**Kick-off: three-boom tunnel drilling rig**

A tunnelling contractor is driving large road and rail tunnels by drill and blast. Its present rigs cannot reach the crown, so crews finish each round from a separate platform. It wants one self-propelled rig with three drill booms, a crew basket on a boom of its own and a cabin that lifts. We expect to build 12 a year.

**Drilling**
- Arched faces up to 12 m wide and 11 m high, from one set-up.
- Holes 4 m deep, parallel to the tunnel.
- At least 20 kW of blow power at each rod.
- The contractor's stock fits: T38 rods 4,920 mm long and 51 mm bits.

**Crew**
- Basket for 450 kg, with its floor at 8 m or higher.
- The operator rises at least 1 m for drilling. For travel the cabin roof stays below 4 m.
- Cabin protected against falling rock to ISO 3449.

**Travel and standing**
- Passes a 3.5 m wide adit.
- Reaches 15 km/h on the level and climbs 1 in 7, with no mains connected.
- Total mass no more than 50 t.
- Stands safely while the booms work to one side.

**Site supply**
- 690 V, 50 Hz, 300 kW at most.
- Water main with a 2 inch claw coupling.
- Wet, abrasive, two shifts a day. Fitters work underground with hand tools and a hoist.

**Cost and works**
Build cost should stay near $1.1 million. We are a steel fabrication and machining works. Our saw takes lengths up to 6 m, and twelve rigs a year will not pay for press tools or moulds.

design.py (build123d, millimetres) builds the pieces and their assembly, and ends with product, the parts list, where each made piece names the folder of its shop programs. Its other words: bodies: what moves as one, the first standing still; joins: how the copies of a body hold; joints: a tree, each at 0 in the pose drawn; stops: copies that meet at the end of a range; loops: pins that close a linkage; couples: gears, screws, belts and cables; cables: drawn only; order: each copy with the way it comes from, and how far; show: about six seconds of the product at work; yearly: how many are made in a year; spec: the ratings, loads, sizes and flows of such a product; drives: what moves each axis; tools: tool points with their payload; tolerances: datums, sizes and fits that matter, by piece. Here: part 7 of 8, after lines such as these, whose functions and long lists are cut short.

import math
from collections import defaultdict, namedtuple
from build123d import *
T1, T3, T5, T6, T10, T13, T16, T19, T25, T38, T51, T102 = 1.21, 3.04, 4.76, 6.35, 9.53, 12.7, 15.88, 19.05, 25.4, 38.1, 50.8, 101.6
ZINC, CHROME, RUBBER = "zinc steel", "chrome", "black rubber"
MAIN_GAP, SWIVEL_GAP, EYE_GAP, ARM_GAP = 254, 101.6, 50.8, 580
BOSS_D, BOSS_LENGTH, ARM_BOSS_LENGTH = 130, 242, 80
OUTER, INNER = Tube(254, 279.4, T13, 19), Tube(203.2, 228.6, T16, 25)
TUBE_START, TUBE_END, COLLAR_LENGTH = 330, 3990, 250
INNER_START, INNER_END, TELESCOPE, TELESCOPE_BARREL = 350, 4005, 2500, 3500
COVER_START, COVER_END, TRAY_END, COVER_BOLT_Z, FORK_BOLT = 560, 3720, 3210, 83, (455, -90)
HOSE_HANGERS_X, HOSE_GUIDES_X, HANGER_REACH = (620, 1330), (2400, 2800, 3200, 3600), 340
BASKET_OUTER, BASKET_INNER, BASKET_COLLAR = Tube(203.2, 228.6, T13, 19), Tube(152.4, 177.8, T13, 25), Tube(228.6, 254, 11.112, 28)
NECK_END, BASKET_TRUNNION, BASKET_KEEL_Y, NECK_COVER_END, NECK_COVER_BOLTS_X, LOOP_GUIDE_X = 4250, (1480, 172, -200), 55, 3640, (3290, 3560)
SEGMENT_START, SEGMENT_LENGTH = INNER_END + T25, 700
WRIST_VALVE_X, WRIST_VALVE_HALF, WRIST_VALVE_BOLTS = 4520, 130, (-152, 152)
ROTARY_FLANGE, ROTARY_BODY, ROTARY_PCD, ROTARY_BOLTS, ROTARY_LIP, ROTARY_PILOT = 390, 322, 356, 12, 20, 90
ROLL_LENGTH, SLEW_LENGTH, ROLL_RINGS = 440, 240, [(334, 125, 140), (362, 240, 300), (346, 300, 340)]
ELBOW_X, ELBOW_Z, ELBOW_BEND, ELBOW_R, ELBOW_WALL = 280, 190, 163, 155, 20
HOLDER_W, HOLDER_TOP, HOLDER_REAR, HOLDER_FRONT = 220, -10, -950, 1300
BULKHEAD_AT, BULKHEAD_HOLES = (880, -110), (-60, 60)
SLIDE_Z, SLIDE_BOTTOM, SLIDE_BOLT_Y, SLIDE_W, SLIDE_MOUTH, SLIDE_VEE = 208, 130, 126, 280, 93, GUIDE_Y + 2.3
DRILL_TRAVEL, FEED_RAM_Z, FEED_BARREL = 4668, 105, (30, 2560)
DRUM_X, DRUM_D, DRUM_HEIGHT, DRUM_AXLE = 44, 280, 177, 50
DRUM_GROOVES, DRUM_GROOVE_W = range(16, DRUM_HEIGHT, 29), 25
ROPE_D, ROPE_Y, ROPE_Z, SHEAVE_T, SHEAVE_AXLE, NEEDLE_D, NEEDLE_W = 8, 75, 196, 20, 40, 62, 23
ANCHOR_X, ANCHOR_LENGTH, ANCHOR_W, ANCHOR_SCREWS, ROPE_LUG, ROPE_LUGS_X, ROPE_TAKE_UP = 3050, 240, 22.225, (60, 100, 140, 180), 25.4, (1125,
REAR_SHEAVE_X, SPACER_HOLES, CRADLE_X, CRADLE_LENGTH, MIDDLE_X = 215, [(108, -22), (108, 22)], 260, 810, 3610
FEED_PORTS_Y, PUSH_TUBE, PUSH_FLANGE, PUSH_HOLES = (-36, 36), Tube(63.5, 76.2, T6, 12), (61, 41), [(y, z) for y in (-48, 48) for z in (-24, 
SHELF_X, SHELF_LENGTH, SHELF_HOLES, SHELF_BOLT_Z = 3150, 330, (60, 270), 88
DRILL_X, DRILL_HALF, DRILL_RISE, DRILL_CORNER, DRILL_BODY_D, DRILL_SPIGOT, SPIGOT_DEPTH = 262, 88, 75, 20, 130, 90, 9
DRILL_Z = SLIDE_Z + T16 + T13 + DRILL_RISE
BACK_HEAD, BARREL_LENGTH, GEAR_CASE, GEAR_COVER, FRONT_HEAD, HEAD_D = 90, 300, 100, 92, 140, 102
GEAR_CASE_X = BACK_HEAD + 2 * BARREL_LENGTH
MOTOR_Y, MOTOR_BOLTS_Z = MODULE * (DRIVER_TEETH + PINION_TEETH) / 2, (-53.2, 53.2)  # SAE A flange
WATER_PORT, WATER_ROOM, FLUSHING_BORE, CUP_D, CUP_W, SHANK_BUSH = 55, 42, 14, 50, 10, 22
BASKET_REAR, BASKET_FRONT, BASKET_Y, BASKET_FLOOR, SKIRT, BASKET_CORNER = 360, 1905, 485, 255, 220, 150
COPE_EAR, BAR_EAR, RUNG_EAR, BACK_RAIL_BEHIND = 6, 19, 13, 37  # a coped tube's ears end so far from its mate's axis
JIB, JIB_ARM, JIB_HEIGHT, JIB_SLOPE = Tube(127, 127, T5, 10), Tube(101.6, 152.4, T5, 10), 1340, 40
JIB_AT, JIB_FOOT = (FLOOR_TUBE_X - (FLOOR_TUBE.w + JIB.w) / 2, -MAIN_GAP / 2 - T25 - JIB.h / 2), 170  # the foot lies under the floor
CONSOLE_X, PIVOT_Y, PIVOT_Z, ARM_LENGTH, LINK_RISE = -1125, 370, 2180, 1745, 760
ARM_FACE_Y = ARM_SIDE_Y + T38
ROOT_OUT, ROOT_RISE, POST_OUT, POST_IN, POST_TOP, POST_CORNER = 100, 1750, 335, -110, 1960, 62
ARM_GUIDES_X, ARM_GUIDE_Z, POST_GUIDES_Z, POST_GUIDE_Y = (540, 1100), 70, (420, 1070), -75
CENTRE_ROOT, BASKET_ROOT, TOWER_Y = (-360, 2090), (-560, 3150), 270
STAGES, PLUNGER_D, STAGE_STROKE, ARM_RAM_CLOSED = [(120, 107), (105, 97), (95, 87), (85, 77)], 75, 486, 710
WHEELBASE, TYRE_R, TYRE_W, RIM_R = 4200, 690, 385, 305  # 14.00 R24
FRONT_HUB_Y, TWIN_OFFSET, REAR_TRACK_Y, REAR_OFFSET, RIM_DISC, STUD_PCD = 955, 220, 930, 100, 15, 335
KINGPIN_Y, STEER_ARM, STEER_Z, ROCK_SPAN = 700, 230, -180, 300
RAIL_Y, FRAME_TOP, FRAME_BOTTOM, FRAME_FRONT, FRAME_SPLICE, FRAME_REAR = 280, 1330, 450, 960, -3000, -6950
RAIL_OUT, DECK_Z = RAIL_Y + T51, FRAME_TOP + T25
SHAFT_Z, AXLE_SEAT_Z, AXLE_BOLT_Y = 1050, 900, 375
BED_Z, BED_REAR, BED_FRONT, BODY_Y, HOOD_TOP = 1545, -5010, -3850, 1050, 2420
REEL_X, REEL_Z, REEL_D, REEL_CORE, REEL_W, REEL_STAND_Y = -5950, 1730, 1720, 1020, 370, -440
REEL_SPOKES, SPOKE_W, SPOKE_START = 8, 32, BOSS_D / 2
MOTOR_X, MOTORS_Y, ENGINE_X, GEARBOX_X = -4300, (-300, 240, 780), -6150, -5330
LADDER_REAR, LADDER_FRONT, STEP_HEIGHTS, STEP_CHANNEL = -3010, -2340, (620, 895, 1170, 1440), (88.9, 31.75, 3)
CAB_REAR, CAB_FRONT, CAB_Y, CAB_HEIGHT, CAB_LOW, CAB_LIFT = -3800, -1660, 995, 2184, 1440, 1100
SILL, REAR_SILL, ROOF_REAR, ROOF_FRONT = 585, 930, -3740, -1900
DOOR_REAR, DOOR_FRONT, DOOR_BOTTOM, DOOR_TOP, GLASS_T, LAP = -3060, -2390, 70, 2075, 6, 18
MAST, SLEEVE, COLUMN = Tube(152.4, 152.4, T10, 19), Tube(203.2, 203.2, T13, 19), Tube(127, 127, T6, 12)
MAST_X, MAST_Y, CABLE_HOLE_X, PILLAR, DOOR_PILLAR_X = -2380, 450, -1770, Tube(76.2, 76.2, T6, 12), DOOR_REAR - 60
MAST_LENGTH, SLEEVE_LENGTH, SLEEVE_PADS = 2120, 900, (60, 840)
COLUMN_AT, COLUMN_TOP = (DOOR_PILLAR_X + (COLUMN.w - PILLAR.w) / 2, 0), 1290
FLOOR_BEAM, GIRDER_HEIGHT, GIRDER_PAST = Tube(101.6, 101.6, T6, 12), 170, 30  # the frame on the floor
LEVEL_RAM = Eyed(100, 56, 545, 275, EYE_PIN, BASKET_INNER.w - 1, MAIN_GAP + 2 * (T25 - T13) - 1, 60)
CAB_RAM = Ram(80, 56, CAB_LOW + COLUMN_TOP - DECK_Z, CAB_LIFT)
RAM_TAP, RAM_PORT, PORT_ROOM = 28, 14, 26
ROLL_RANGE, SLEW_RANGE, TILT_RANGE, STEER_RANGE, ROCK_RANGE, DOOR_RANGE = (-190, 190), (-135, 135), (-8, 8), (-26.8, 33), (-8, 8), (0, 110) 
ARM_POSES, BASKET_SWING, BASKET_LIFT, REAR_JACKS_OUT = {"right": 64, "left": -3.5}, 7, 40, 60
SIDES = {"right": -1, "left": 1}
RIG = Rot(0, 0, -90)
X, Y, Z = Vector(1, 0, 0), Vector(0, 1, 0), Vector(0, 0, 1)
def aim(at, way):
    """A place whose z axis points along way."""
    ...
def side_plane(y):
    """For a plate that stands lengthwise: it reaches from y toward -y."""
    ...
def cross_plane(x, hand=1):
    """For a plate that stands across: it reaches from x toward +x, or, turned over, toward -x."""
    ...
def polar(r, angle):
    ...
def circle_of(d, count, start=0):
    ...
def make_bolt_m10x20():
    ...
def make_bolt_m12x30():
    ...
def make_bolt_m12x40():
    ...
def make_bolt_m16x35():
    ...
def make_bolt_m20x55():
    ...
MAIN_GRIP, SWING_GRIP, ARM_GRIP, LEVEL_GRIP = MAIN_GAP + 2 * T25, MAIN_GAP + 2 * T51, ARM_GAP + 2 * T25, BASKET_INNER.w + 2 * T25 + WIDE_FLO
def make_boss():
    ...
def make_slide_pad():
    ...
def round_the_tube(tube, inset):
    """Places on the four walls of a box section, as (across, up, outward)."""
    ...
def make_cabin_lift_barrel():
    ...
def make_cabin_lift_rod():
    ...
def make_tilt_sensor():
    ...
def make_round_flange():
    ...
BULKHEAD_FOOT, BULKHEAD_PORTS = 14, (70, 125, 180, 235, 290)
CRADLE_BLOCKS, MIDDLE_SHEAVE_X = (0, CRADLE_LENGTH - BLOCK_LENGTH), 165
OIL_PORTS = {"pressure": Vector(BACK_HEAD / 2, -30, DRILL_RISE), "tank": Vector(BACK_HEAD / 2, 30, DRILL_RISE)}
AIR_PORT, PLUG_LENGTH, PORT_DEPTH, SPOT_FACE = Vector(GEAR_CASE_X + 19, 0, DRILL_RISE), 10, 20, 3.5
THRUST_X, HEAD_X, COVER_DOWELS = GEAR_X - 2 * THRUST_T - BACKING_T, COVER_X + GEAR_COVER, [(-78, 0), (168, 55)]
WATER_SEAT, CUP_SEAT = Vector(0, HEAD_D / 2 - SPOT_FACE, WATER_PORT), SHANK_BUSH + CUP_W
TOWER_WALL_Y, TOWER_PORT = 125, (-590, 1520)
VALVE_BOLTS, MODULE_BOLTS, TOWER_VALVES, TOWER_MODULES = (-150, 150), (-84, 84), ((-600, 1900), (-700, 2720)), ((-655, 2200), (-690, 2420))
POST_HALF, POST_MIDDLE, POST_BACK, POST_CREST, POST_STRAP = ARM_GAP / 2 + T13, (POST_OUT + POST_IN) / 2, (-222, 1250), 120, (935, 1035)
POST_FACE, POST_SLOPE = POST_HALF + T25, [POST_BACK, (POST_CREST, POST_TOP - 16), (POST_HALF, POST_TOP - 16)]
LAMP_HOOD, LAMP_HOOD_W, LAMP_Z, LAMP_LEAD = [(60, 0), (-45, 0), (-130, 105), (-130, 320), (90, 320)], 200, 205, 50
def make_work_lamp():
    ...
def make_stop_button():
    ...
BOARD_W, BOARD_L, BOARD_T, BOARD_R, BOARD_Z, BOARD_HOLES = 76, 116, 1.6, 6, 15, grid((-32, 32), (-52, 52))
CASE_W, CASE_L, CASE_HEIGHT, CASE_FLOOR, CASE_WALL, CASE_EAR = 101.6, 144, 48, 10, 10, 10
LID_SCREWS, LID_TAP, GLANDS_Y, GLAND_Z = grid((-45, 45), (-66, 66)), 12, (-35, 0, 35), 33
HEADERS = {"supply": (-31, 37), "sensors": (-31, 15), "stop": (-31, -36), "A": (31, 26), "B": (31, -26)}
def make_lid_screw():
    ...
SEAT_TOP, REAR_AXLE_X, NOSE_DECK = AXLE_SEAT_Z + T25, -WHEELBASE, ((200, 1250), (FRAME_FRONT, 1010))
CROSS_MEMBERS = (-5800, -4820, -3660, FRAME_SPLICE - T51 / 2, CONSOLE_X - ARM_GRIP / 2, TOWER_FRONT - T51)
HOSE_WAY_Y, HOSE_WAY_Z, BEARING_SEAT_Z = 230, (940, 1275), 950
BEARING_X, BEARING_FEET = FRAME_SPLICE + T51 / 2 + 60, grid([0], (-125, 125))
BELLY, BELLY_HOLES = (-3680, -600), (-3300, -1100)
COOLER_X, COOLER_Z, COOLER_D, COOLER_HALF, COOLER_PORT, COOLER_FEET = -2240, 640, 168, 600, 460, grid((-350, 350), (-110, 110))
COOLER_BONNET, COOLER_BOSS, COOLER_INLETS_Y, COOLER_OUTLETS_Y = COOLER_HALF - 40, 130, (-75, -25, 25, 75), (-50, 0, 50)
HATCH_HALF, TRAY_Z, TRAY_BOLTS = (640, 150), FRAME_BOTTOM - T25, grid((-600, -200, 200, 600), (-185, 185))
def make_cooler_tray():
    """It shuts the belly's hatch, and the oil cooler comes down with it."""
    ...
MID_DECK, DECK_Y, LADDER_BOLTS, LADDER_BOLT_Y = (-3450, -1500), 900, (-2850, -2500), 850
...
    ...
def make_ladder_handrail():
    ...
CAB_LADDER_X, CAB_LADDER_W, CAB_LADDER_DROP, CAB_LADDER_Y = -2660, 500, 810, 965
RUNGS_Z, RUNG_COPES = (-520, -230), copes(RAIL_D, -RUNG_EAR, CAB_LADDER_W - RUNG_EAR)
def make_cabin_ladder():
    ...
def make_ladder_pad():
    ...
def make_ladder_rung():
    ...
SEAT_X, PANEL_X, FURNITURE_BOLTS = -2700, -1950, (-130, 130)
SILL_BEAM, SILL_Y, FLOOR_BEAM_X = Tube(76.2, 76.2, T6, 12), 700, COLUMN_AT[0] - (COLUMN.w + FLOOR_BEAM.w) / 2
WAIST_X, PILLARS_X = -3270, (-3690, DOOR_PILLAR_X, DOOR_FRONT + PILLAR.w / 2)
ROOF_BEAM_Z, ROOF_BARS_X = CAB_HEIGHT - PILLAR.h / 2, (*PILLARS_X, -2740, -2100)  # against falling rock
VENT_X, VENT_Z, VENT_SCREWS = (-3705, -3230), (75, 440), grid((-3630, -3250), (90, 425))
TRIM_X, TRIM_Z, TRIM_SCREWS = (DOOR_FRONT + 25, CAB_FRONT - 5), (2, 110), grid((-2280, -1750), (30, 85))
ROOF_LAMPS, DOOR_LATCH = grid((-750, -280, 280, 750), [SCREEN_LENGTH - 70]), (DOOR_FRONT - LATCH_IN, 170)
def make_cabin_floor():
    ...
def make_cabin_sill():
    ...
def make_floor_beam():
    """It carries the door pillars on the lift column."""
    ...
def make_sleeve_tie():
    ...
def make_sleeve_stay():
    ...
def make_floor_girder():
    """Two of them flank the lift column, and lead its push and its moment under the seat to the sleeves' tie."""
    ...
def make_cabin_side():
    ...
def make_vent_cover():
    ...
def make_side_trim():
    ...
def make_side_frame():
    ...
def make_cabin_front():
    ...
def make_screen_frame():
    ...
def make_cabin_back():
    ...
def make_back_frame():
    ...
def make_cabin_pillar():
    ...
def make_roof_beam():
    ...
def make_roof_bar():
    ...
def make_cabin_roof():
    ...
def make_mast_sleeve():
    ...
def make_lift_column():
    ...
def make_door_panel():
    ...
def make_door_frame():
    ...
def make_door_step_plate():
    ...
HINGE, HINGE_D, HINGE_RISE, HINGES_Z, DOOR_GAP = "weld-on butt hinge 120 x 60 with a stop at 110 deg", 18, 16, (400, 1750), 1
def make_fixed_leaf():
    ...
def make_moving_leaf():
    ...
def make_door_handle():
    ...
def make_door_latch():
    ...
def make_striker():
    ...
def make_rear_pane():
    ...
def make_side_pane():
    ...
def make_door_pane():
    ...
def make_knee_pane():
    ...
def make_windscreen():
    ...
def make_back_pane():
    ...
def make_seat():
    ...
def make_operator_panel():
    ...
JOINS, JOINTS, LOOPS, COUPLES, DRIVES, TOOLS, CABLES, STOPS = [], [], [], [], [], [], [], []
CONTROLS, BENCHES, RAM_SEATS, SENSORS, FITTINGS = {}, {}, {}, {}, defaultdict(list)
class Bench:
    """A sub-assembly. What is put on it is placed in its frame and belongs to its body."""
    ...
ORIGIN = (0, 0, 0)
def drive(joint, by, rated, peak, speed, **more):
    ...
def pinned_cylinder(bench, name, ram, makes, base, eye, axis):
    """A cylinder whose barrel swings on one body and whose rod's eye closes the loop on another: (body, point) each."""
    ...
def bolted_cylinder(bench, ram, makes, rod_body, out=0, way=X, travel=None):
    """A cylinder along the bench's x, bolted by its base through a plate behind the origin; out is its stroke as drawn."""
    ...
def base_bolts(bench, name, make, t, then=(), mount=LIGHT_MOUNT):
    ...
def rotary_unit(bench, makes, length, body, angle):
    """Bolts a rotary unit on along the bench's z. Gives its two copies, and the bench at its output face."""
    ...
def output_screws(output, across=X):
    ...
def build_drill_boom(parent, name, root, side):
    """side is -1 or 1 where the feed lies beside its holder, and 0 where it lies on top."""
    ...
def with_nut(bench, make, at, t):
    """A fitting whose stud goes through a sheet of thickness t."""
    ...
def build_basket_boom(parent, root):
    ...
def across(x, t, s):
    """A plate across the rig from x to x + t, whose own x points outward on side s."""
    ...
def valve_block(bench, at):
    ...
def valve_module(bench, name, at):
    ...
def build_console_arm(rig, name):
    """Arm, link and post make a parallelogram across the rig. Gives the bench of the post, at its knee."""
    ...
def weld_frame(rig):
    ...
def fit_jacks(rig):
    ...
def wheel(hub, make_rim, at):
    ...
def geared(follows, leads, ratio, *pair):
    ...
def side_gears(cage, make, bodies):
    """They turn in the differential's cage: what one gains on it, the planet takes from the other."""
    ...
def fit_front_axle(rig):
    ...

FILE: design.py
def fit_rear_axle(rig):
    rear = rig.on((REAR_AXLE_X, 0, TYRE_R))
    beam, cage, shaft = rear.on(body="rear axle"), rear.on(body="rear differential"), rear.on((REAR_INPUT, 0, 0), "rear drive shaft")
    beam.joint("rear axle rocking", "hinge", rig.body, ORIGIN, X, ROCK_RANGE, holds_by="load")
    cage.joint("rear wheels", "hinge", beam.body, ORIGIN, Y)
    shaft.joint(shaft.body, "hinge", rig.body, ORIGIN, X)
    gears = shaft.place(make_rear_pinion), cage.place(make_rear_differential)
    geared(shaft.body, "rear wheels", AXLE_RATIO, *gears)
    copies, hubs, knuckles = [rear.place(make_axle_cradle), beam.place(make_rocking_axle), *gears], [], {}
    copies += side_gears(cage, make_side_gear, [f"{name} side gear" for name in SIDES])
    for name, s in SIDES.items():
        half = rear.on(body=f"{name} half shaft")
        half.joint(half.body, "hinge", beam.body, ORIGIN, Y)
        LOOPS.append({"between": [f"{name} side gear", half.body], "at": half.point(0, s * (SIDE_GEAR[1] + SIDE_GEAR[2]) / 2, DOG_AT), "axis": half.way(Y)})
        knuckle = knuckles[s] = rear.on(Pos(0, s * KINGPIN_Y, 0) * Rot(0, 0, 90 - 90 * s), f"{name} knuckle")
        knuckle.joint("steering" if s < 0 else "left steering", "hinge", beam.body, ORIGIN, Z, STEER_RANGE if s < 0 else None)
        hubs.append(knuckle.on(Plane((0, REAR_FLANGE_Y - KINGPIN_Y, 0), X, Y), f"{name} rear wheel"))
        hubs[-1].joint(hubs[-1].body, "hinge", knuckle.body, ORIGIN, Z * s)
        copies += [knuckle.place(make_steering_knuckle), hubs[-1].place(make_rear_hub), half.place(make_rear_half_shaft, Rot(0, 0, 90 - 90 * s))]
        geared(hubs[-1].body, half.body, 1, *copies[-2:])
    pin_y = KINGPIN_Y + STEER_PIN_Y
    track = rear.on((STEER_ARM, 0, STEER_Z), "track rod")
    track.joint("track rod", "hinge", knuckles[-1].body, (0, -pin_y, 0), Z)
    LOOPS.append({"between": [track.body, knuckles[1].body], "at": track.point(0, pin_y, 0), "axis": Z})
    ram = pinned_cylinder(rear, "steering cylinder", STEER_RAM, (make_steering_barrel, make_steering_rod), (beam.body, rear.point(-STEER_ARM, STEER_BASE_Y, STEER_Z)), (knuckles[-1].body, rear.point(-STEER_ARM, -pin_y, STEER_Z)), Z)
    drive("steering", ram, 5000, 6000, 15)
    rear.step([*copies, track.place(make_track_rod), *ram], -Z, 800)
    rear.bolt_round(make_bolt_m20x55, Z, [(x, y, SEAT_RISE + T25) for x, y in REAR_SEAT_HOLES], Y * 1200)
    for hub in hubs:
        wheel(hub, make_single_rim, Pos(0, 0, RIM_DISC - REAR_OFFSET))
        hub.bolt(make_bolt_m20x55, Z, *[(x, y, RIM_DISC) for x, y in STUDS])


def shaft_bolts(shaft, x, out):
    shaft.bolt_round(make_bolt_m12x30, out, [(x + out.X * SHAFT_FLANGE, y, z) for y, z in SHAFT_BOLTS], Y * 110, [-Z * 1100])


def reel_wheel(reel, z, bed, heels):
    """Spokes, which lie on bed at z, and the rim round them."""
    wheel_plane, ways = reel.on((0, 0, z + SPOKE_W / 2)), [Vector(*way) for way in circle_of(2, REEL_SPOKES, 180 / REEL_SPOKES)]
    spokes = wheel_plane.put_each(make_reel_spoke, [Plane(heels.cross(way) * (T19 / 2), way, way.cross(heels)) for way in ways], weld=bed)
    for k in range(4):
        wheel_plane.put(make_reel_hoop, Rot(0, 0, 90 * k), Vector(*polar(1, 90 * k + 45)), weld=spokes[2 * k : 2 * k + 2])
    return spokes

def fit_machinery(rig):
    front, rear, deck = rig.on((0, 0, SHAFT_Z), "front drive shaft"), rig.on((0, 0, TYRE_R), "rear drive shaft"), rig.on((0, 0, DECK_Z))
    rig.step([front.place(make_front_shaft, (GEARBOX_X, 0, 0)), rig.place(make_centre_bearing, (BEARING_X, 0, BEARING_SEAT_Z))], -X, 6800)
    rig.bolt(make_bolt_m16x35, Z, *[(BEARING_X, y, BEARING_SEAT_Z + FOOT) for _, y in BEARING_FEET], then=[Z * 500])
    shaft_bolts(front, FRONT_INPUT, -X)
    rear.put(make_rear_shaft, (GEARBOX_X, 0, 0), [-X * 300, -Z * 400])
    shaft_bolts(rear, REAR_AXLE_X + REAR_INPUT, -X)
    gearbox, outputs = deck.place(make_transmission), [shaft.place(make_output_flange, Pos(GEARBOX_X, 0, 0) * Rot(0, 0, 180)) for shaft in (front, rear)]
    deck.step([deck.place(make_diesel_engine), gearbox, *outputs], Z, 1200)
    deck.bolt(make_bolt_m16x35, Z, *[(x, y, FOOT) for x, y in GEARBOX_FEET])
    deck.bolt_round(make_bolt_m16x35, Z, [(x, y, FOOT) for x, y in ENGINE_FEET], Y * 150)
    drive("front wheels", (gearbox, outputs[0]), 50000, 90000, 390)
    drive("rear wheels", (gearbox, outputs[1]), 30000, 55000, 390)
    for shaft in (front, rear):
        shaft_bolts(shaft, GEARBOX_X, X)
    pump = deck.on(Pos(0, 0, CARRIER_PUMP_Z) * Location(cross_plane(GEARBOX_X - FLANGE_T - 1)))
    pump.put(make_carrier_pump, travel=60)
    pump.bolt(make_bolt_m12x30, Z, *[(y, 0, 14) for y in CARRIER_PUMP_BOLTS])
    deck.step([deck.place(make_silencer), deck.place(make_exhaust_pipe, (*EXHAUST_AT, SILENCER_AT[2] + SILENCER_NECK))], -Z, 1300)
    deck.bolt(make_bolt_m12x40, Z, *[(x, y, 0) for x, y in SILENCER_BOLTS])
    deck.put(make_steering_accumulator, STORE_AT, travel=1000)
    deck.bolt(make_bolt_m12x30, Z, *[(STORE_AT[0] + x, STORE_AT[1], FOOT) for x, _ in STORE_FEET])
    deck.put(make_carrier_valves, CARRIER_VALVES_AT)
    deck.bolt(make_bolt_m12x30, Z, *[(CARRIER_VALVES_AT[0], CARRIER_VALVES_AT[1] + y, 14) for y in CARRIER_VALVE_BOLTS])
    for make, at, bolts in ((make_tank_head, TANK_HEAD_AT, TANK_HEAD_BOLTS), (make_fuel_head, FUEL_HEAD_AT, FUEL_HEAD_BOLTS)):
        deck.put(make, at, travel=850)
        deck.bolt(make_bolt_m12x30, Z, *[(at[0] + x, at[1] + y, TANK_FLANGE) for x, y in bolts])
    deck.put(make_tilt_sensor, CARRIER_SENSOR, travel=40)
    for make, holes in ((make_radiator, RADIATOR_FEET), (make_switch_cabinet, CABINET_FEET)):
        deck.put(make, travel=1200)
        deck.bolt(make_bolt_m16x35, Z, *[(x, y, FOOT) for x, y in holes])
    for y in MOTORS_Y:
        bed = rig.on((MOTOR_X, y, BED_Z + T13))
        bed.put(make_pump_set, travel=900)
        bed.bolt(make_bolt_m20x55, Z, *[(dx, dy, FOOT) for dx, dy in MOTOR_FEET], then=[X * 900])
    for make, x in zip((make_water_pump, make_compressor, make_air_receiver, make_battery_box), SHELF_UNITS):
        shelf = rig.on((x, UNIT_Y, SHELF_TOP))
        shelf.put(make, way=-Y, travel=700)
        shelf.bolt(make_bolt_m12x30, Z, *[(0, y, FOOT) for y in UNIT_FEET], then=[X * 140, -Y * 900])
    rig.put(make_service_cover, side_plane(-TANK_RIM), -Y)
    rig.bolt(make_bolt_m10x20, -Y, *[(x, -TANK_RIM - T6, z) for x, z in SERVICE_BOLTS])
    tray = rig.aside("oil cooler", (COOLER_X, 0, TRAY_Z))
    tray.put(make_cooler_tray, (0, 0, -T13))
    tray.put(make_oil_cooler)
    tray.bolt(make_bolt_m12x30, Z, *[(x, y, FOOT) for x, y in COOLER_FEET])
    rig.take(tray, -Z)
    rig.bolt(make_bolt_m12x30, -Z, *[(COOLER_X + x, y, TRAY_Z - T13) for x, y in TRAY_BOLTS])
    deck.put(make_junction_box, (JUNCTION_X, 0, 0))
    deck.bolt(make_bolt_m12x30, Z, *[(JUNCTION_X, y, FOOT) for y in UNIT_FEET])
    for name, *places in zip(("centre", "basket"), TOWER_VALVES, TOWER_MODULES):
        valve_at, module_at = (Plane((x, TOWER_Y + T25, z), -X, Y) for x, z in places)
        CONTROLS[name] = valve_block(rig, valve_at), valve_module(rig, name, module_at)

    unit, hub = rotary_unit(rig.on(Plane((REEL_X, REEL_STAND_Y, REEL_Z), X, -Y)), (make_reel_drive, make_reel_drive_hub), SLEW_LENGTH, "reel", 0)
    hub.joint("reel", "hinge", rig.body, ORIGIN, Z)
    drive("reel", unit, 1500, 2500, 60)
    reel = hub.aside("reel")
    inner = reel_wheel(reel, T25, reel.put(make_round_flange), Z)
    outer = reel_wheel(reel, T25 + SPOKE_W + REEL_W, reel.put(make_reel_core, (0, 0, T25 + SPOKE_W), weld=inner), -Z)
    reel.put(make_boss, (0, 0, T25 + 3 * SPOKE_W + REEL_W - BOSS_LENGTH), weld=outer)
    hub.take(reel, Z, 600)
    output_screws(hub)


def hang_door(bench, door, s, rear, face, hinges, latch_at, post, then=()):
    """Hinged at the rear edge of its opening, in a wall whose outside is at face.

    hinges: height, wall piece and door piece of each. then: the rest of the latch's way, outward.
    """
    hinge = Vector(rear - LAP - 3, s * (face + HINGE_RISE), 0)
    for z, fixed, moving in hinges:
        at = Plane(hinge + Z * z, -X, Z * -s)
        leaves = bench.step([bench.place(make_fixed_leaf, at, weld=fixed), door.place(make_moving_leaf, at, weld=moving)], Y * s, 100)
    inside = Plane((latch_at[0], s * (face + DOOR_GAP), latch_at[1]), X, Y * -s)
    catch = bench.step([door.place(make_door_latch, inside), bench.place(make_striker, inside, weld=post)], [Y * (-s * 250), *then] if then else Y * -s, 100)
    door.put(make_door_handle, Plane(inside.origin + Y * (s * T5), X * -s, Y * s), Y * s, 100)
    door.joint(door.body, "hinge", bench.body, hinge, Z * s, DOOR_RANGE, holds_by=catch)
    STOPS.append({"joint": door.body, "at": DOOR_RANGE[1], "between": leaves})


def fit_bodywork(rig):
    hood = rig.aside("hood")
    front = hood.put(make_front_hood_top)
    rear = hood.put(make_rear_hood_top, way=-X, weld=front)
    hood.put(make_right_hood_panel, side_plane(-HOOD_Y), -Y, weld=front)
    left = hood.put(make_left_hood_panel, side_plane(HOOD_Y + T3), Y, weld=[front, rear])
    hood.put(make_rear_grille, cross_plane(FRAME_REAR - T3), -X, weld=[rear, left])
    for name, x in zip(("cabinet door", "pump door"), HATCHES_X):
        stiles = hood.put_each(make_hood_post, [(x + dx, HOOD_Y - HOOD_POST.h / 2, HATCH_BOTTOM) for dx in (-HOOD_POST.w / 2, HATCH_W + HOOD_POST.w / 2)], -Y, weld=left)
        door = hood.on(body=name)
        panel = door.put(make_hood_door, Pos(x, 0, 0) * Location(side_plane(HOOD_Y + T3 + DOOR_GAP + T5)), Y)
        hang_door(hood, door, 1, x, HOOD_Y + T3, [(z, left, panel) for z in (HATCH_BOTTOM + 100, HATCH_TOP - 100)], (x + HATCH_W - LATCH_IN, (HATCH_BOTTOM + HATCH_TOP) / 2), stiles[1])
    for s in (-1, 1):
        with_nut(hood, make_stop_button, Plane((HOOD_STOP[0], s * (HOOD_Y + T3), HOOD_STOP[1]), X, Y * s), T3)
    rig.take(hood, Z, 1300)
    for name, s in SIDES.items():
        rig.bolt(make_bolt_m10x20, Y * s, *[(x, s * (HOOD_Y + T3), HOOD_BOLT_Z) for x in HOOD_BOLTS_X[: 3 if s > 0 else 2]])
        ladder = rig.aside(f"{name} ladder")
        foot = ladder.put(make_ladder_foot, (0, s * LADDER_BOLT_Y, DECK_Z))
        stringers = [ladder.put(make_ladder_stringer, across(x, T10, s), weld=foot) for x in (LADDER_REAR - T10, LADDER_FRONT)]
        ladder.put_each(make_ladder_step, [Pos((LADDER_REAR + LADDER_FRONT) / 2, s * y, z) * Rot(180, 0, 0) for y, z in zip(STEP_Y, STEP_HEIGHTS)], Y * s, weld=stringers)
        for stringer, x, k in zip(stringers, (LADDER_REAR - T10, LADDER_FRONT + T10), (-1, 1)):
            ladder.put(make_ladder_handrail, Plane((x, s * 1110, 910), X * k, Y * -k), X * k, weld=stringer)
        rig.take(ladder, Y * s)
        rig.bolt(make_bolt_m12x30, Z, *[(x, s * LADDER_BOLT_Y, LADDER_SEAT) for x in LADDER_BOLTS])
    for x in EXTINGUISHERS_X:
        rig.put(make_extinguisher, Pos(x, -DECK_Y + 10, DECK_Z + 4) * Rot(0, 0, 180), -Y)
        rig.bolt(make_bolt_m12x30, Z, (x, -EXTINGUISHER_BOLT_Y, DECK_Z + 16))


def cabin_door(cab, name, s, wall_pieces, pillar):
    door, face = cab.on(body=name), CAB_Y + T5 + DOOR_GAP
    panel = door.put(make_door_panel, side_plane(s * face + T5 * (s > 0)), Y * s)
    frame = door.put(make_door_frame, side_plane(s * face + T5 * (s > 0)), Y * s, weld=panel)
    door.put(make_door_step_plate, side_plane(s * (face + T5) + T5 * (s > 0)), Y * s, weld=panel)
    hang_door(cab, door, s, DOOR_REAR, CAB_Y + T5, zip(HINGES_Z, wall_pieces, (panel, frame)), DOOR_LATCH, pillar, [Z * 1100, X * 1300])
    return door, frame, panel


def build_cabin(rig):
    raised = Pos(0, 0, CAB_LOW + CAB_LIFT)
    cab = rig.aside("cabin", raised, "cabin")
    cab.joint("cabin lift", "slide", rig.body, (MAST_X, 0, 0), Z, (0, CAB_LIFT), CAB_LIFT)
    floor = cab.put(make_cabin_floor)
    cab.put_each(make_cabin_sill, [Pos(-3400, s * SILL_Y, -SILL_BEAM.h / 2) * Location(cross_plane(0)) for s in (-1, 1)], -Z, weld=floor)
    sleeves = cab.put_each(make_mast_sleeve, [(MAST_X, s * MAST_Y, T10) for s in (-1, 1)], weld=floor)
    column = cab.put(make_lift_column, (*COLUMN_AT, T10), weld=floor)
    cross_beam = cab.put(make_floor_beam, Pos(FLOOR_BEAM_X, 0, T10 + FLOOR_BEAM.h / 2) * Location(side_plane(CAB_Y)), -X, weld=[floor, column])
    tie = cab.put(make_sleeve_tie, Pos(MAST_X, 0, T10 + FLOOR_BEAM.h / 2) * Location(side_plane(MAST_Y - SLEEVE.h / 2)), X, weld=[floor, *sleeves])
    cab.put_each(make_floor_girder, [Pos(0, 0, T10) * Location(side_plane(y)) for y in (-COLUMN.h / 2, COLUMN.h / 2 + T19)], Z, COLUMN_TOP, weld=[floor, column, cross_beam, tie])
    cab.put(make_jack_cap, (*COLUMN_AT, COLUMN_TOP), weld=column)
    pillars, walls, frames, beams, outer = {}, {}, {}, [], CAB_Y + T5
    for s in (-1, 1):
        pillars[s] = cab.put_each(make_cabin_pillar, [(x, s * (CAB_Y - PILLAR.h / 2), T10) for x in PILLARS_X], weld=floor)
        JOINS.append([pillars[s][1], cross_beam, "weld"])
        stay = Plane((PILLARS_X[-1], s * (MAST_Y + SLEEVE.h / 2), T10 + PILLAR.h / 2), X, Y * s)
        cab.put(make_sleeve_stay, stay, X, weld=[floor, sleeves[s > 0], pillars[s][-1]])
        beams.append(cab.put(make_roof_beam, Pos(0, s * (CAB_Y - PILLAR.w / 2), ROOF_BEAM_Z) * Location(cross_plane(PILLARS_X[0] - PILLAR.w / 2)), weld=pillars[s]))
        wall = side_plane(s * CAB_Y + T5 * (s > 0))
        walls[s] = cab.put(make_cabin_side, wall, Y * s, weld=[floor, *pillars[s]])
        cab.put(make_vent_cover, side_plane(s * outer + T3 * (s > 0)), Y * s)
        cab.put(make_side_trim, side_plane(s * outer + T3 * (s > 0)), Y * s)
        cab.bolt(make_lid_screw, Y * s, *[(x, s * (outer + T3), z) for x, z in VENT_SCREWS + TRIM_SCREWS])
        frames[s] = cab.put(make_side_frame, wall, Y * s, weld=[walls[s], *pillars[s][1:], beams[-1]])
        pads = cab.put_each(make_ladder_pad, [(CAB_LADDER_X + k * CAB_LADDER_W / 2, s * CAB_LADDER_Y, -T10) for k in (-1, 1)], -Z, weld=floor)
        ladder = cab.aside(f"{'right' if s < 0 else 'left'} cabin ladder", (CAB_LADDER_X, s * CAB_LADDER_Y, 0))
        hoop = ladder.put(make_cabin_ladder, Pos(0, 0, -T10) * Location(side_plane(0)), weld=pads)
        for z in RUNGS_Z:
            ladder.put(make_ladder_rung, Plane((RUNG_EAR - CAB_LADDER_W / 2, 0, z), Z, X), Z, 50 - z, weld=hoop)
        cab.take(ladder, -Z)
    screen = Plane((CAB_FRONT, 0, SILL), Y, (CAB_HEIGHT - SILL, 0, CAB_FRONT - ROOF_FRONT))
    back = Plane((CAB_REAR, 0, REAR_SILL), -Y, (REAR_SILL - CAB_HEIGHT, 0, ROOF_REAR - CAB_REAR))
    cab.put(make_cabin_front, cross_plane(CAB_FRONT - T5), X, weld=[floor, *walls.values()])
    cab.put(make_cabin_back, cross_plane(CAB_REAR), -X, weld=[floor, *walls.values()])
    screen_frame = cab.put(make_screen_frame, screen.offset(-T5), X, weld=list(frames.values()))
    back_frame = cab.put(make_back_frame, back.offset(-T5), -X, weld=list(frames.values()))
    bars = cab.put_each(make_roof_bar, [Pos(x, 0, ROOF_BEAM_Z) * Location(side_plane(CAB_Y - PILLAR.w)) for x in ROOF_BARS_X], weld=beams)
    cab.put(make_cabin_roof, weld=[*frames.values(), *bars])

    doors = {s: cabin_door(cab, f"{name} door", s, (walls[s], frames[s]), pillars[s][-1]) for name, s in SIDES.items()}
    for sleeve_copy, s in zip(sleeves, (-1, 1)):
        for z, leave in zip(SLEEVE_PADS, ([-Z * 250], [Z * 500, X * 1200])):
            for x, y, out in round_the_tube(SLEEVE, SLEEVE.wall):
                cab.put(make_slide_pad, aim((MAST_X + x, s * MAST_Y + y, T10 + z), -Vector(*out)), [Vector(*out) * -12, *leave], press=sleeve_copy)
    seat = cab.on(Pos(*COLUMN_AT, COLUMN_TOP) * Rot(0, 90, 0))
    drive("cabin lift", bolted_cylinder(seat, CAB_RAM, (make_cabin_lift_barrel, make_cabin_lift_rod), rig.body, CAB_LIFT, travel=1400), 50000, 60000, 100)
    base_bolts(seat, "cabin lift", make_bolt_m12x40, T19)
    for make, x in ((make_seat, SEAT_X), (make_operator_panel, PANEL_X)):
        cab.put(make, (x, 0, T10), [Z * 660, X * 1600])
        cab.bolt(make_bolt_m12x30, -Z, *[(x, y, 0) for y in FURNITURE_BOLTS])
    for y, v in ROOF_LAMPS:
        with_nut(cab, make_work_lamp, Location(screen) * Pos(y, v, 0), T5)
    for s in (-1, 1):
        cab.put_each(make_rear_pane, [side_plane(s * outer + GLASS_T * (s > 0))], Y * s, glue=frames[s])
        cab.put_each(make_side_pane, [side_plane(s * outer + GLASS_T * (s > 0))], Y * s, glue=frames[s])
    cab.put(make_back_pane, back, -X, glue=back_frame)
    for s, (door, frame, panel) in doors.items():
        face = side_plane(s * (outer + DOOR_GAP + T5) + GLASS_T * (s > 0))
        door.put(make_door_pane, face, Y * s, glue=frame)
        door.put(make_knee_pane, face, Y * s, glue=panel)
    cab.put(make_windscreen, screen, X, glue=screen_frame)
    rig.take(cab, Z, 1200)
    rig.bolt(make_bolt_m20x55, -Z, (*COLUMN_AT, FRAME_TOP), then=[-Z * 100, Y * 170, -Z * 500, Vector(BELLY_HOLES[0] - COLUMN_AT[0], -170), -Z * 450])
    return cab


rig = Bench("rig", "carrier", RIG)
weld_frame(rig)
fit_jacks(rig)
fit_front_axle(rig)
fit_rear_axle(rig)
fit_machinery(rig)
fit_bodywork(rig)
posts = {name: build_console_arm(rig, name) for name in SIDES}
cabin = build_cabin(rig)
booms = {"centre": build_drill_boom(rig, "centre", Pos(CENTRE_ROOT[0], 0, CENTRE_ROOT[1]), 0)}
basket_boom = build_basket_boom(rig, Pos(BASKET_ROOT[0], 0, BASKET_ROOT[1]))
for side_name, side_sign in SIDES.items():
    booms[side_name] = build_drill_boom(posts[side_name], side_name, Pos(POST_FACE, side_sign * ROOT_OUT, ROOT_RISE), side_sign)


# ---------------------------------------------------------------- hoses and cables


def run(d, *stations, finish=RUBBER):
    """A hose or cable through stations (bench, point) or (bench, point, way); without a way it flows through."""
    points = [bench.point(*at) for bench, at, *_ in stations]
    through = []
    for k, (bench, _, *way) in enumerate(stations):
        before, after = points[k] - points[max(k - 1, 0)], points[min(k + 1, len(points) - 1)] - points[k]
        flow = sum((leg / leg.length**2 for leg in (before, after) if leg.length), Vector())
        through.append([bench.body, points[k], (bench.way(way[0]) if way else flow).normalized()])
    CABLES.append({"d": d, "finish": finish, "through": through})


def along(bench, *points):
    """Stations on one bench; a pair is a point and its way."""
    return [(bench, *p) if len(p) == 2 else (bench, p) for p in points]


def festoon(bench, x0, x1, y, z, depth, wide):
    """A loop that hangs between two hangers; wide is its share of their distance."""
    middle, half = (x0 + x1) / 2, (x1 - x0) / 2
    r, shoulder = wide * half, (0.45 + wide / 4) * half
    return along(bench, ((middle - shoulder, y, z - 0.3 * depth), -Z), *hung_loop(y, middle, depth - z, r), ((middle + shoulder, y, z - 0.3 * depth), Z))


def hung_loop(y, x, depth, r):
    return ((x - r, y, r - depth), -Z), ((x, y, -depth), X), ((x + r, y, r - depth), Z)


HOSE_D, BUNDLE_D, PILOT_D, LOOM_D, LEAD_D, POWER_D, TRAILING_D = 32, 84, 20, 10, 6, 36, 52
SUCTION_D, MAIN_D, COOLANT_D, CHARGE_AIR_D, STARTER_D = 76, 62, 50, 70, 20  # DN 63, DN 50, DN 40, DN 60 and 95 mm2
BASKET_LOOPS = (((40, 1090, 270), (580, 450, 220)), ((0, 660, 190), (500, 780, 200)))  # of each line: ahead of the last guide, depth, radius
FESTOON_DEPTHS, CLAMP_X, WRAPPED_D = (860, 1020), WRIST_VALVE_X - WRIST_VALVE_HALF, (60, 56)
# Wrapped bundles, in the inner tube's frame with y toward the hoses' side: from the wrist's valves to the bulkhead, and on to the feed's shelf
SIDE_WRIST_LOOPS = ([(4830, 130, -420), (5180, 90, -570), (5525, -70, -450), (5760, -150, -150), (5955, -150, 170)], [(4760, 90, -440), (5150, -20, -600), (5525, -290, -510), (5760, -340, -200), (6000, -190, 80)])
SIDE_FEED_LOOPS = ([(6630, 110, 370), (6790, 130, -10), (6950, 380, -150), (6840, 520, 130)], [(6570, 210, 230), (6790, 260, -140), (7030, 520, -290), (6930, 640, 40)])
TOP_WRIST_LOOPS = ([(4860, 270, -490), (5310, 280, -820), (5690, 280, -600), (5800, 290, -100), (5830, 290, 400)], [(4810, 190, -520), (5360, 190, -820), (5780, 200, -560), (5950, 220, -60), (5970, 260, 400)])
TOP_FEED_LOOPS = ([(6640, 400, 700), (6900, 460, 850), (6720, 450, 960)], [(6620, 540, 560), (6900, 560, 560), (6980, 520, 880), (6750, 450, 1080)])
AIR_LOOP = [(4790, 120, -550), (5480, 100, -850), (6020, 160, -760), (6400, 260, -300), (6430, 300, 300)]
Lane = namedtuple("Lane", "line column row d")
LANES = [Lane("percussion", 0, 0, HOSE_D), Lane("return", 1, 0, HOSE_D), Lane("rotation", 0, 1, HOSE_D), Lane("water", 1, 1, HOSE_D)]
LANES += [Lane("positioning", 0, 2, PILOT_D), Lane("CAN", 1, 1.65, LOOM_D), Lane("air", 1, 2.15, 14)]
LAMP_LANE = Lane("lamp", 0.55, 2.3, LEAD_D)
FEED_LANES = [Lane("feed supply", 0, -1.5, 38), Lane("feed return", 1, -1.5, 38)]  # they lie on top of hangers and guides
MEAN_SAG = 0.88  # of a festoon's depth; what a line hangs deeper in the first, it hangs less deep in the second, so each has the telescope's stroke in hand
SAGS = {"percussion": 0.14, "return": -0.14, "rotation": 0.04, "water": -0.04, "positioning": 0, "CAN": 0.11, "air": -0.11, "feed supply": -0.09, "feed return": 0.09}
GLANDS = dict(zip(("solenoids", "sensors", "supply"), GLANDS_Y))


def gland(module, name, way=-X):
    return module, (-CASE_W / 2 - 22, GLANDS[name], GLAND_Z), way


def to_ports(name, lead=130):
    """Two tails through the seat of a bolted cylinder into its ports. Gives the fork, where their twin hose ends."""
    seat, ports = RAM_SEATS[name]
    fork = (seat, (-lead, 0, 0), X)
    for y, z in ports:
        run(RAM_PORT - 2, fork, *along(seat, ((-T25, y, z), X), ((0, y, z), X)))
    return fork


def in_guide(lane):
    """How far out from its foot, and how far along it, a lane lies in a hose guide."""
    return 34 + 40 * lane.column, -6 - 38 * lane.row


def wire_module(module):
    """The cores from each gland to their plug on the board."""
    for name, header in (("supply", "supply"), ("supply", "stop"), ("sensors", "sensors"), ("solenoids", "A"), ("solenoids", "B")):
        x, y = HEADERS[header]
        over = [((CASE_WALL - CASE_W / 2, GLANDS[name], GLAND_Z), X), (-28 if x < 0 else 10, (y + GLANDS[name]) / 2, GLAND_Z + 9)][: 1 + (abs(y - GLANDS[name]) > 5 or x > 0)]
        run(3, gland(module, name, X), *along(module, *over, ((x, y, BOARD_Z + BOARD_T + 8), -Z)))

def hose_drill_boom(name, parts, lead_in):
    """Through two festoons, which pay out as the boom extends, to the wrist's valves, and from these round the wrist to the drill."""
    boom, tip, elbow, holder, feed, h, side = (parts[key] for key in ("boom", "tip", "elbow", "holder", "feed", "hand", "side"))
    for lane in LANES + FEED_LANES:
        (out, guide_z), sags = in_guide(lane), (MEAN_SAG + SAGS[lane.line], MEAN_SAG - SAGS[lane.line])
        y, z, guide_y = h * (OUTER.w / 2 + 225 + 60 * lane.column), 30 - 40 * lane.row, h * (OUTER.w / 2 + out)
        hung = []
        for start, end, depth, sag in zip(HOSE_HANGERS_X, (HOSE_HANGERS_X[1], HOSE_GUIDES_X[0] - 200), FESTOON_DEPTHS, sags):
            hung += [(boom, (start, y, z), X), *festoon(boom, start, end, y, z, sag * depth + z, 1.2 * sag - 0.3)]
        run(lane.d, *lead_in(name, lane), *hung, *along(tip, ((HOSE_GUIDES_X[0], guide_y, guide_z), X), ((HOSE_GUIDES_X[-1] + 20, guide_y, guide_z), X), ((TUBE_END - COLLAR_LENGTH + 50, guide_y + h * 30, guide_z), X), ((INNER_END - 20, guide_y + h * 45, guide_z), X), ((CLAMP_X, guide_y + h * 45, guide_z), X)))
    x, z = BULKHEAD_AT

    def through(points):
        return [(tip, (at[0], h * at[1], at[2])) for at in points]

    loops = zip((BULKHEAD_PORTS[1] - 20, BULKHEAD_PORTS[3] + 20), *((SIDE_WRIST_LOOPS, SIDE_FEED_LOOPS) if side else (TOP_WRIST_LOOPS, TOP_FEED_LOOPS)))
    for k, (port, wrist_loop, feed_loop) in enumerate(loops):
        out, rise = h * (HOLDER_W / 2 + port), 170 + 95 * k
        run(BUNDLE_D, (tip, (CLAMP_X + 200 - 100 * k, h * 210, -112), -Z), *through(wrist_loop), (holder, (x - 80, out, z), X))
        run(BUNDLE_D, (holder, (x + 80, out, z), X), *through(feed_loop), (feed, (SHELF_X + SHELF_LENGTH + 40, h * 240, rise), -X), (feed, (SHELF_X + 20, h * 240, rise), -X))
    if not side:
        run(HOSE_D, (tip, (CLAMP_X + 30, h * 170, -112), -Z), *through(AIR_LOOP), (holder, (x, h * (HOLDER_W / 2 + BULKHEAD_PORTS[1]), z - 30), Z))
    drill, carriage, groove = BENCHES[f"{name} drill"], BENCHES[f"{name} carriage"], DRUM_D / 2 - 2
    on_drill, over, fitting = drill.on((DRILL_X, 0, DRILL_Z)), DRILL_RISE + 22, Z * 26
    ends = [[((260 + 30 * k, 0, over), Y)] * (h > 0) + [((GEAR_CASE_X - 180, MOTOR_Y, 15 - 30 * k), X)] for k in (1, 0)]  # rotation, there and back
    for at in (Vector(HEAD_X + WATER_PORT, 0, WATER_SEAT.Y), AIR_PORT):
        ends.append([(at.X - 330, -h * 130, over - 20), ((at.X - 85, -h * 30, at.Z + 105), X), (at + fitting, -Z)])
    for k, at in enumerate(sorted(OIL_PORTS.values(), key=lambda at: h * at.Y)):
        ends.append([((at.X - 20, at.Y - h * 65, at.Z + 90 + 30 * k), Y * h), (at + fitting, -Z)])
    for k, (height, end) in enumerate(zip(DRUM_GROOVES, ends)):
        z = SLIDE_Z + T16 + 24 + height
        turn = along(carriage, ((520, h * 225, z), -X), ((DRUM_X, h * groove, z), -X), ((DRUM_X - groove, 0, z), Y * -h), ((DRUM_X, -h * groove, z), X))
        beside = [((BACK_HEAD / 2, -h * 160, z - DRILL_Z), X)] if k < 4 else [(-90, -h * 160, z - DRILL_Z + 20)]
        run(DRUM_GROOVE_W - 2, (feed, (SHELF_X + 20, h * 225, z), -X), *turn, *along(on_drill, *beside, *end))
    feed_rope = (1, MIDDLE_X + MIDDLE_SHEAVE_X, ROPE_LUGS_X[1] + ROPE_LUG, ANCHOR_X + ANCHOR_LENGTH)
    for s, sheave_x, lug, anchor in (feed_rope, (-1, REAR_SHEAVE_X, ROPE_LUGS_X[0], ANCHOR_X)):
        turn = along(carriage, *[((sheave_x + s * x, y, ROPE_Z), Vector(s * y, -x)) for x, y in (polar(ROPE_Y, angle) for angle in range(90, -91, -45))])
        run(ROPE_D, (drill, (lug + s * 91, ROPE_Y, ROPE_Z), X * s), *turn, (feed, (anchor + s * 66, -ROPE_Y, ROPE_Z), X * -s), finish="steel")

    clamp = (tip, (WRIST_VALVE_X + WRIST_VALVE_HALF, h * 215, 40), X)
    run(PILOT_D, clamp, *along(tip, (CLAMP_X + 400, h * 250, 40), ((SEGMENT_START + SEGMENT_LENGTH + 170, h * ROTARY_BODY / 2, 0), Y * -h)))
    for k in range(2):  # the feed swing's two lines
        y = h * (360 + 110 * k)
        run(HOSE_D, clamp, *along(tip, (CLAMP_X + 380, y, -180), ((CLAMP_X + 560 + 110 * abs(side), y, -440 + 40 * k), X)), *along(elbow, (-40, y, -100), (50, h * 290, 170), ((ELBOW_X - 40 * k, h * ROTARY_BODY / 2, ELBOW_Z + 90), Y * -h)))
    tilt, ports = BENCHES[f"{name} tilt cylinder barrel"], (holder, (x - 80, h * (HOLDER_W / 2 + BULKHEAD_PORTS[0]), z), -X)
    run(PILOT_D - 6, ports, (tilt, (330, h * 230, -40)), (tilt, (165, h * 32, -80), Y * -h))
    run(PILOT_D - 6, ports, *along(holder, ((x - 400, h * 135, -70), -X), ((HOLDER_REAR - 130, h * 135, -70), -X), ((HOLDER_REAR - 200, h * 70, -80), Y * -h)), to_ports(f"{name} extension"))
    for k, y in enumerate(FEED_PORTS_Y):
        z = 85 + 16 * k
        run(RAM_PORT - 1, *along(feed, ((SHELF_X + 20, h * 170, z), -X), ((-20, h * 170, z), -X), ((-120 - h * y, h * 100, z), Y * -h), ((-T19 - 10, y, FEED_RAM_Z), X), ((0, y, FEED_RAM_Z), X)))
    hose_boom_cylinders(name, boom, h, (HOSE_HANGERS_X[0] + 20, h * (OUTER.w / 2 + 190), -55))


def hose_boom_cylinders(name, boom, h, start):
    """From the first hanger to the valves on the two barrels, to the telescope, and to the two angle sensors."""
    for side in SIDES:
        barrel = BENCHES[f"{name} {side} cylinder barrel"]
        run(PILOT_D - 4, (boom, start, X), (boom, (900, h * 420, -420)), (barrel, (560, 0, -190)), (barrel, (275, 0, -95), -X))
    run(PILOT_D - 4, (boom, start, -X), *along(boom, (380, h * 260, 150), ((200, h * 110, 220), Y * -h), ((135, 0, 90), -Z)), to_ports(f"{name} telescope"))
    run(LOOM_D - 2, *along(boom, (start, -X), (300, h * 250, 260), (120, 0, 380), (0, -h * 210, 260)), (SENSORS[f"{name} lift"], (0, 0, 88), -Z))
    run(LOOM_D - 2, *along(boom, (start, -X), (280, h * 280, 200), (-60, h * 140, 400)), (SENSORS[f"{name} swing"], (0, 0, 88), -Z))


def hose_basket_boom():
    boom, tip, basket, (valve, module) = basket_boom["boom"], basket_boom["tip"], basket_boom["basket"], CONTROLS["basket"]
    hanger, tray, guide_y = (HOSE_HANGERS_X[0] - T13, -MAIN_GAP / 2 - 54, -35), BASKET_OUTER.h / 2 + 88, -BASKET_OUTER.w / 2 - 54
    around = along(rig, (-900, 330, 3300), ((-900, 0, 3330), -Y), (-760, -420, 3150), (-330, -480, 2800))
    run(BUNDLE_D - 10, (valve, (0, 124, 70), Y), *around, (boom, (330, -430, -420)), (boom, hanger, X))
    level, level_tip = (bench.on(Pos(LOOP_GUIDE_X, 0, 0) * Rot(0, BASKET_LIFT, 0)) for bench in (boom, tip))
    beside = -MAIN_GRIP / 2 - 50
    for k, (first, second) in enumerate(BASKET_LOOPS):  # each line hangs in two loops, and runs through the guide between them as the boom extends
        y, lane = -380 + 90 * k, -40 + 80 * k
        inside = along(boom, (hanger, -X), ((300, -300, 60 + 50 * k), Z), ((330, -170, 400 + 60 * k), Y), (440, lane, 330), ((COVER_START + 60, lane, tray), X), ((TRAY_END + 20, lane, tray), X), ((TRAY_END + 175 + 70 * k, y + 170, tray + 10), -Y))
        loops = along(level, ((-295 + 50 * k, y, -160 + 45 * k), -Z), *hung_loop(y, *first), ((-40 - 55 * k, guide_y, -215 + 45 * k), Z)) + [(boom, (LOOP_GUIDE_X, guide_y, -73 + 58 * k), X)]
        loops += [(level, (215 - 30 * k, guide_y - 65 * k, 50 * k - 40), X - Z), *along(level_tip, *hung_loop(y + 250, *second), ((440 - 50 * k, -230 - 60 * k, 170 + 25 * k), Z))]
        head = along(basket, ((-90 - 70 * k, beside - 20, 200), Z))
        if k == 0:
            head += along(basket, ((-110, -100, 400), Y)) + [(BENCHES["level cylinder barrel"], (330, 0, LEVEL_RAM.bore / 2 + 9), -Z)]
        else:
            head += along(basket, (-60, beside - 30, 620), ((170, -130, 900), X), ((JIB_AT[0] - 60, -30, BASKET_FLOOR + T6 + JIB_HEIGHT - 390), Z))
        run(WRAPPED_D[k], *inside, *loops, *head)
    run(LOOM_D, gland(module, "sensors"), *along(valve, ((-190, -100, 130), Y), ((-30, 190, 140), Y)), (rig, (-850, 380, 3250)), *along(rig, ((-900, 0, 3385), -Y), (-760, -470, 3170), (-330, -530, 2800)), (boom, (330, -480, -420)), (boom, (*hanger[:2], -90), X))
    run(LEAD_D, *along(basket, ((170, -130, 900), X), (270, -200, 700)), (FITTINGS[basket.body][-1], (0, 0, 36), -Z))
    hose_boom_cylinders("basket", boom, -1, (*hanger[:2], -100))


def slot(column, row):
    """A place in the windows of the cross members: twelve abreast and three deep."""
    return 38 * (column - 5.5), HOSE_WAY_Z[1] - 28 - 37 * row


def in_frame(place, *stations):
    return along(rig, *[((x, *place), X * math.copysign(1, stations[-1] - stations[0])) for x in stations])


PUMP_Z, BED_GAP_X, FIRST_WAY_X, WINDOW_X, OVER_DECK = BED_Z + T13 + 250, BED_FRONT + 24, CROSS_MEMBERS[2] - 20, GEARBOX_X + 90, DECK_Z + 45
TOWER_WAY_X, PUMP_OF, FIRST_COLUMN = CONSOLE_X - 250, {"right": 0, "centre": 1, "left": 2}, {"right": 0, "basket": 7, "centre": 8, "left": 10}


def from_pump(k, aside, down_y):
    """Over the motor and down in front of the bed."""
    y = MOTORS_Y[k] + (145 + aside) * (-1 if k else 1)
    return along(rig, ((MOTOR_X - 510 - aside, MOTORS_Y[k], PUMP_Z + 120), Z), (MOTOR_X - 420, y, PUMP_Z + 380), ((MOTOR_X + 250, y, PUMP_Z + 330), X), ((BED_GAP_X, down_y, PUMP_Z), -Z), ((BED_GAP_X, down_y, DECK_Z + 60), -Z))


def from_junction(y):
    """Out of the junction box and down through the deck."""
    return along(rig, ((JUNCTION_X + JUNCTION_HALF, y, DECK_Z + 50), X), ((CABLE_HOLE_X - 15, y, FRAME_TOP), -Z))


def from_shelf(x, top, y):
    """Up from a unit on the service shelf, over the deck, and down through its window at y."""
    across_x = min(max(x, MID_WINDOW[0] + 60), MID_WINDOW[1] - 80)
    return along(rig, ((x, UNIT_Y, SHELF_TOP + top), Z), ((x, UNIT_Y, FRAME_TOP), Z), ((x, UNIT_Y + 80, OVER_DECK), Y), ((across_x, y - 90, OVER_DECK), Y), ((across_x, y, DECK_Z - 35), -Z))


def from_cooler(x, port, place, end):
    """Up from a port of the oil cooler, past the drive shaft, and forward as far as end."""
    return along(rig, ((COOLER_X + x, port, COOLER_Z + COOLER_BOSS), Z), ((COOLER_X + x, place[0], SHAFT_Z - 30), Z)) + in_frame(place, COOLER_X + x + 190, end)


def from_carrier_valves(section, y=None):
    """From a section's ports toward the middle and, with y, down through the rear deck."""
    x, middle = CARRIER_VALVES_AT
    top = along(rig, ((x + 25, middle - 165 + 30 * section, DECK_Z + 142), Z), ((WINDOW_X, middle - 260 + 25 * section, DECK_Z + 215), -Y))
    return top if y is None else top + along(rig, ((WINDOW_X, y + 110, DECK_Z + 150), -Y), ((WINDOW_X, y, DECK_Z), -Z))


def from_source(name, lane, end):
    """One of a boom's lines, from where it is fed, through the frame as far as end."""
    place = slot(FIRST_COLUMN[name] + lane.column, round(lane.row) - 0.5 * (lane.line == "CAN"))
    if lane.line in ("CAN", "lamp"):
        return from_junction(place[0] / 4) + in_frame(place, CABLE_HOLE_X + 270, end)
    if lane.line == "return":
        return from_cooler(COOLER_PORT, COOLER_INLETS_Y[list(FIRST_COLUMN).index(name)], place, end)
    if lane.line == "water":
        return from_cooler(COOLER_BONNET, COOLER_OUTLETS_Y[PUMP_OF[name]], place, end)
    if lane.line == "air":
        return from_shelf(RECEIVER_X, 760, place[0]) + in_frame(place, MID_WINDOW[1] + 60, end)
    return from_pump(PUMP_OF.get(name, 1), 40 * lane.row, place[0]) + in_frame(place, FIRST_WAY_X, end)


KNEE_SAG = {"right": 0, "left": 120}  # behind a lowered arm the hoses hang slack, so that they can follow it up


def up_console(name, lane):
    """Out of the tower's back, and through the guides behind arm and post."""
    s, arm, post, (out, down) = SIDES[name], BENCHES[f"{name} arm"], posts[name], in_guide(lane)
    back, y = CONSOLE_X - ARM_GRIP / 2, s * (20 + 36 * lane.column)
    tower = along(rig, ((CONSOLE_X - 60, y, 1450), Z), ((back + T25, y, 1640 - 36 * lane.row), -X), ((back - 10, y, 1640 - 36 * lane.row), -X), ((back - 70 - out, s * (170 + 40 * lane.row), 1900), Z))
    ways = [(200, 70, 0), (ARM_GUIDES_X[0] - 30, 0, 0), (ARM_GUIDES_X[1] + 30, 0, 0), (ARM_LENGTH - 250, 60 + KNEE_SAG[name] / 4, KNEE_SAG[name])]
    up_arm = along(arm, *[((x, s * (ARM_FACE_Y + out + clear), ARM_GUIDE_Z + down - sag), X) for x, clear, sag in ways])
    up_post = along(post, *[((-POST_HALF - out - clear, s * (POST_GUIDE_Y - down), z), Z) for z, clear in ((POST_GUIDES_Z[0] - 30, 0), (LINK_RISE, 40), (POST_GUIDES_Z[1] + 30, 0))])
    return from_source(name, lane, TOWER_WAY_X) + tower + up_arm + up_post


def over_post(name, lane):
    """Past the valve shield, over the post and down to the boom. Positioning oil and CAN are tapped under the shield."""
    s, post, (valve, module) = SIDES[name], posts[name], CONTROLS[name]
    y, z = -s * (335 + 44 * lane.column), 150 - 38 * lane.row
    stations = [(valve, (70 - 140 * lane.column, -s * 124, 60), Y * -s)] if lane in FEED_LANES else up_console(name, lane) + [(valve, (-260, y, z), X)]
    if lane.line == "positioning":
        run(lane.d, *stations, (valve, (-25, -s * 124, 25), Y * s))
        stations = [(valve, (25, -s * 124, 25), Y * -s)]
    if lane.line == "CAN":
        run(lane.d, *stations, (valve, (0, -s * 310, 20)), gland(module, "supply", X))
        stations = [gland(module, "sensors")]
    if lane.line == "return":
        run(PILOT_D, (valve, (0, -s * 124, 100), Y * -s), (valve, (330, y, z), X))
    return stations + [(valve, (330 + 30 * lane.column, y, z), X), (post, (330, -s * (235 + 44 * lane.column), POST_TOP + 130 - 38 * lane.row), X)]


def to_tower_valves(name, lane, k):
    """Up out of the frame and through the tower's left cheek, to the valves (k = 0, 1) of the centre or the basket boom."""
    (valve, module), (x, z), out = CONTROLS[name], TOWER_PORT, TOWER_Y + T25
    x, z = x - 25 + 50 * k, z - 60 + 30 * lane.row
    port = along(rig, (x - 20, 130, 1380), ((x, TOWER_Y - 10, z), Y), ((x, out, z), Y))
    if lane.line == "CAN":
        rise = along(rig, (-420 - 20 * k, out + 60, 1700), ((-480, out + 60, 2050 + 200 * k), Z)) + [gland(module, "supply", X)]
    else:
        rise = along(rig, (-430, out + 220, 1800), (-470, out + 230, 2250), (-640, out + 300, 2560))[: 3 * k] or along(rig, (-620, out + 270, 1680))
        rise.append((valve, (25 - 50 * lane.column, -105, 142), -Z))
    run(lane.d, *from_source(name, lane, -780), *port, *rise)


def through_tower(name, lane):
    """Out through the tower's right cheek and up to the centre boom. Positioning oil and CAN come by way of its valves."""
    (x, z), out, (valve, module) = TOWER_PORT, TOWER_Y + T25, CONTROLS[name]
    x, z = (x - 62 + 124 * lane.column, z) if lane in FEED_LANES else (x - 22 + 44 * lane.column, z + 45 - 38 * lane.row)
    if lane.line == "CAN":
        stations = [gland(module, "sensors"), *along(rig, ((-430, out + 110, 1900), -Z), ((x, out, z), -Y))]
    elif lane.line == "positioning" or lane in FEED_LANES:
        stations = [(valve, (25 + (45 - 140 * lane.column) * (lane in FEED_LANES), -124, 30), -Y), (rig, (x, out, z), -Y)]
    else:
        stations = from_source(name, lane, -780) + along(rig, (x - 20, 40, z - 90))
    return stations + along(rig, ((x, -TOWER_Y + 20, z), -Y), ((x, -out, z), -Y), (x + 260, -out - 150 + 40 * lane.column, z + 40), (x + 720, -out - 70 - 40 * lane.column, z + 380))


def hose_console_arm(name):
    s, post, (valve, module) = SIDES[name], posts[name], CONTROLS[name]
    run(LOOM_D, gland(module, "solenoids"), *along(module, (-135, GLANDS["solenoids"], 90)), (valve, (160, -s * 105, 90)), (valve, (100, -s * 105, 70), -X))
    run(LEAD_D, *up_console(name, LAMP_LANE), (valve, (-260, -s * 359, 60), X), (valve, (300, -s * 340, 60), X), (valve, (440, -s * 300, 90)), *along(FITTINGS[post.body][0], ((0, -180, -50), Y), ((0, -LAMP_LEAD, -20), Z), ((0, -LAMP_LEAD, 0), Z)))
    arm = BENCHES[f"{name} arm"]
    run(LEAD_D, (arm, (ARM_GUIDES_X[1] - 30, s * (ARM_FACE_Y + 74), ARM_GUIDE_Z - 69), -X), (SENSORS[arm.body], (0, 0, 36), -Z))
    back, beside = CONSOLE_X - ARM_GRIP / 2, ARM_GRIP / 2 + 125
    down = [(valve, (-25, -s * 124, 60), Y * -s), (valve, (-260, -s * 425, 60), -X), *along(post, ((-beside, s * POST_GUIDE_Y, POST_GUIDES_Z[1]), -Z), ((-beside, s * POST_GUIDE_Y, POST_GUIDES_Z[0]), -Z))]
    down += along(arm, ((ARM_LENGTH - 250, s * beside, -2 * KNEE_SAG[name]), -X), ((200, s * beside, 0), -X)) + along(rig, ((back - 190, s * 420, 1800), -Z), ((back - 20, s * 420, 1400), X))
    for end, k in (("rear", -1), ("front", 1)):
        barrel = BENCHES[f"{name} {end} arm cylinder barrel"]
        run(PILOT_D - 4, *down, *along(rig, ((CONSOLE_X, s * 400, 1150), -Z), ((CONSOLE_X, s * 400, 900), -Z)), (barrel, (200, -k * STAGES[0][0] / 2, 0), Y * k))


def hose_tower(name, k):
    valve, module = CONTROLS[name]
    for lane in LANES:
        if lane.line in ("return", "positioning", "CAN"):
            to_tower_valves(name, lane, k)
    run(LOOM_D, gland(module, "solenoids"), *along(module, (-130, GLANDS["solenoids"], 70)), (valve, (-160, 105 - 210 * k, 80)), (valve, (-100, 105 - 210 * k, 70), X))


def carrier_line(section, place, end):
    """From the carrier's valves into the frame, and forward as far as end."""
    return from_carrier_valves(section, place[0]) + in_frame(place, CROSS_MEMBERS[1] - 200, end)
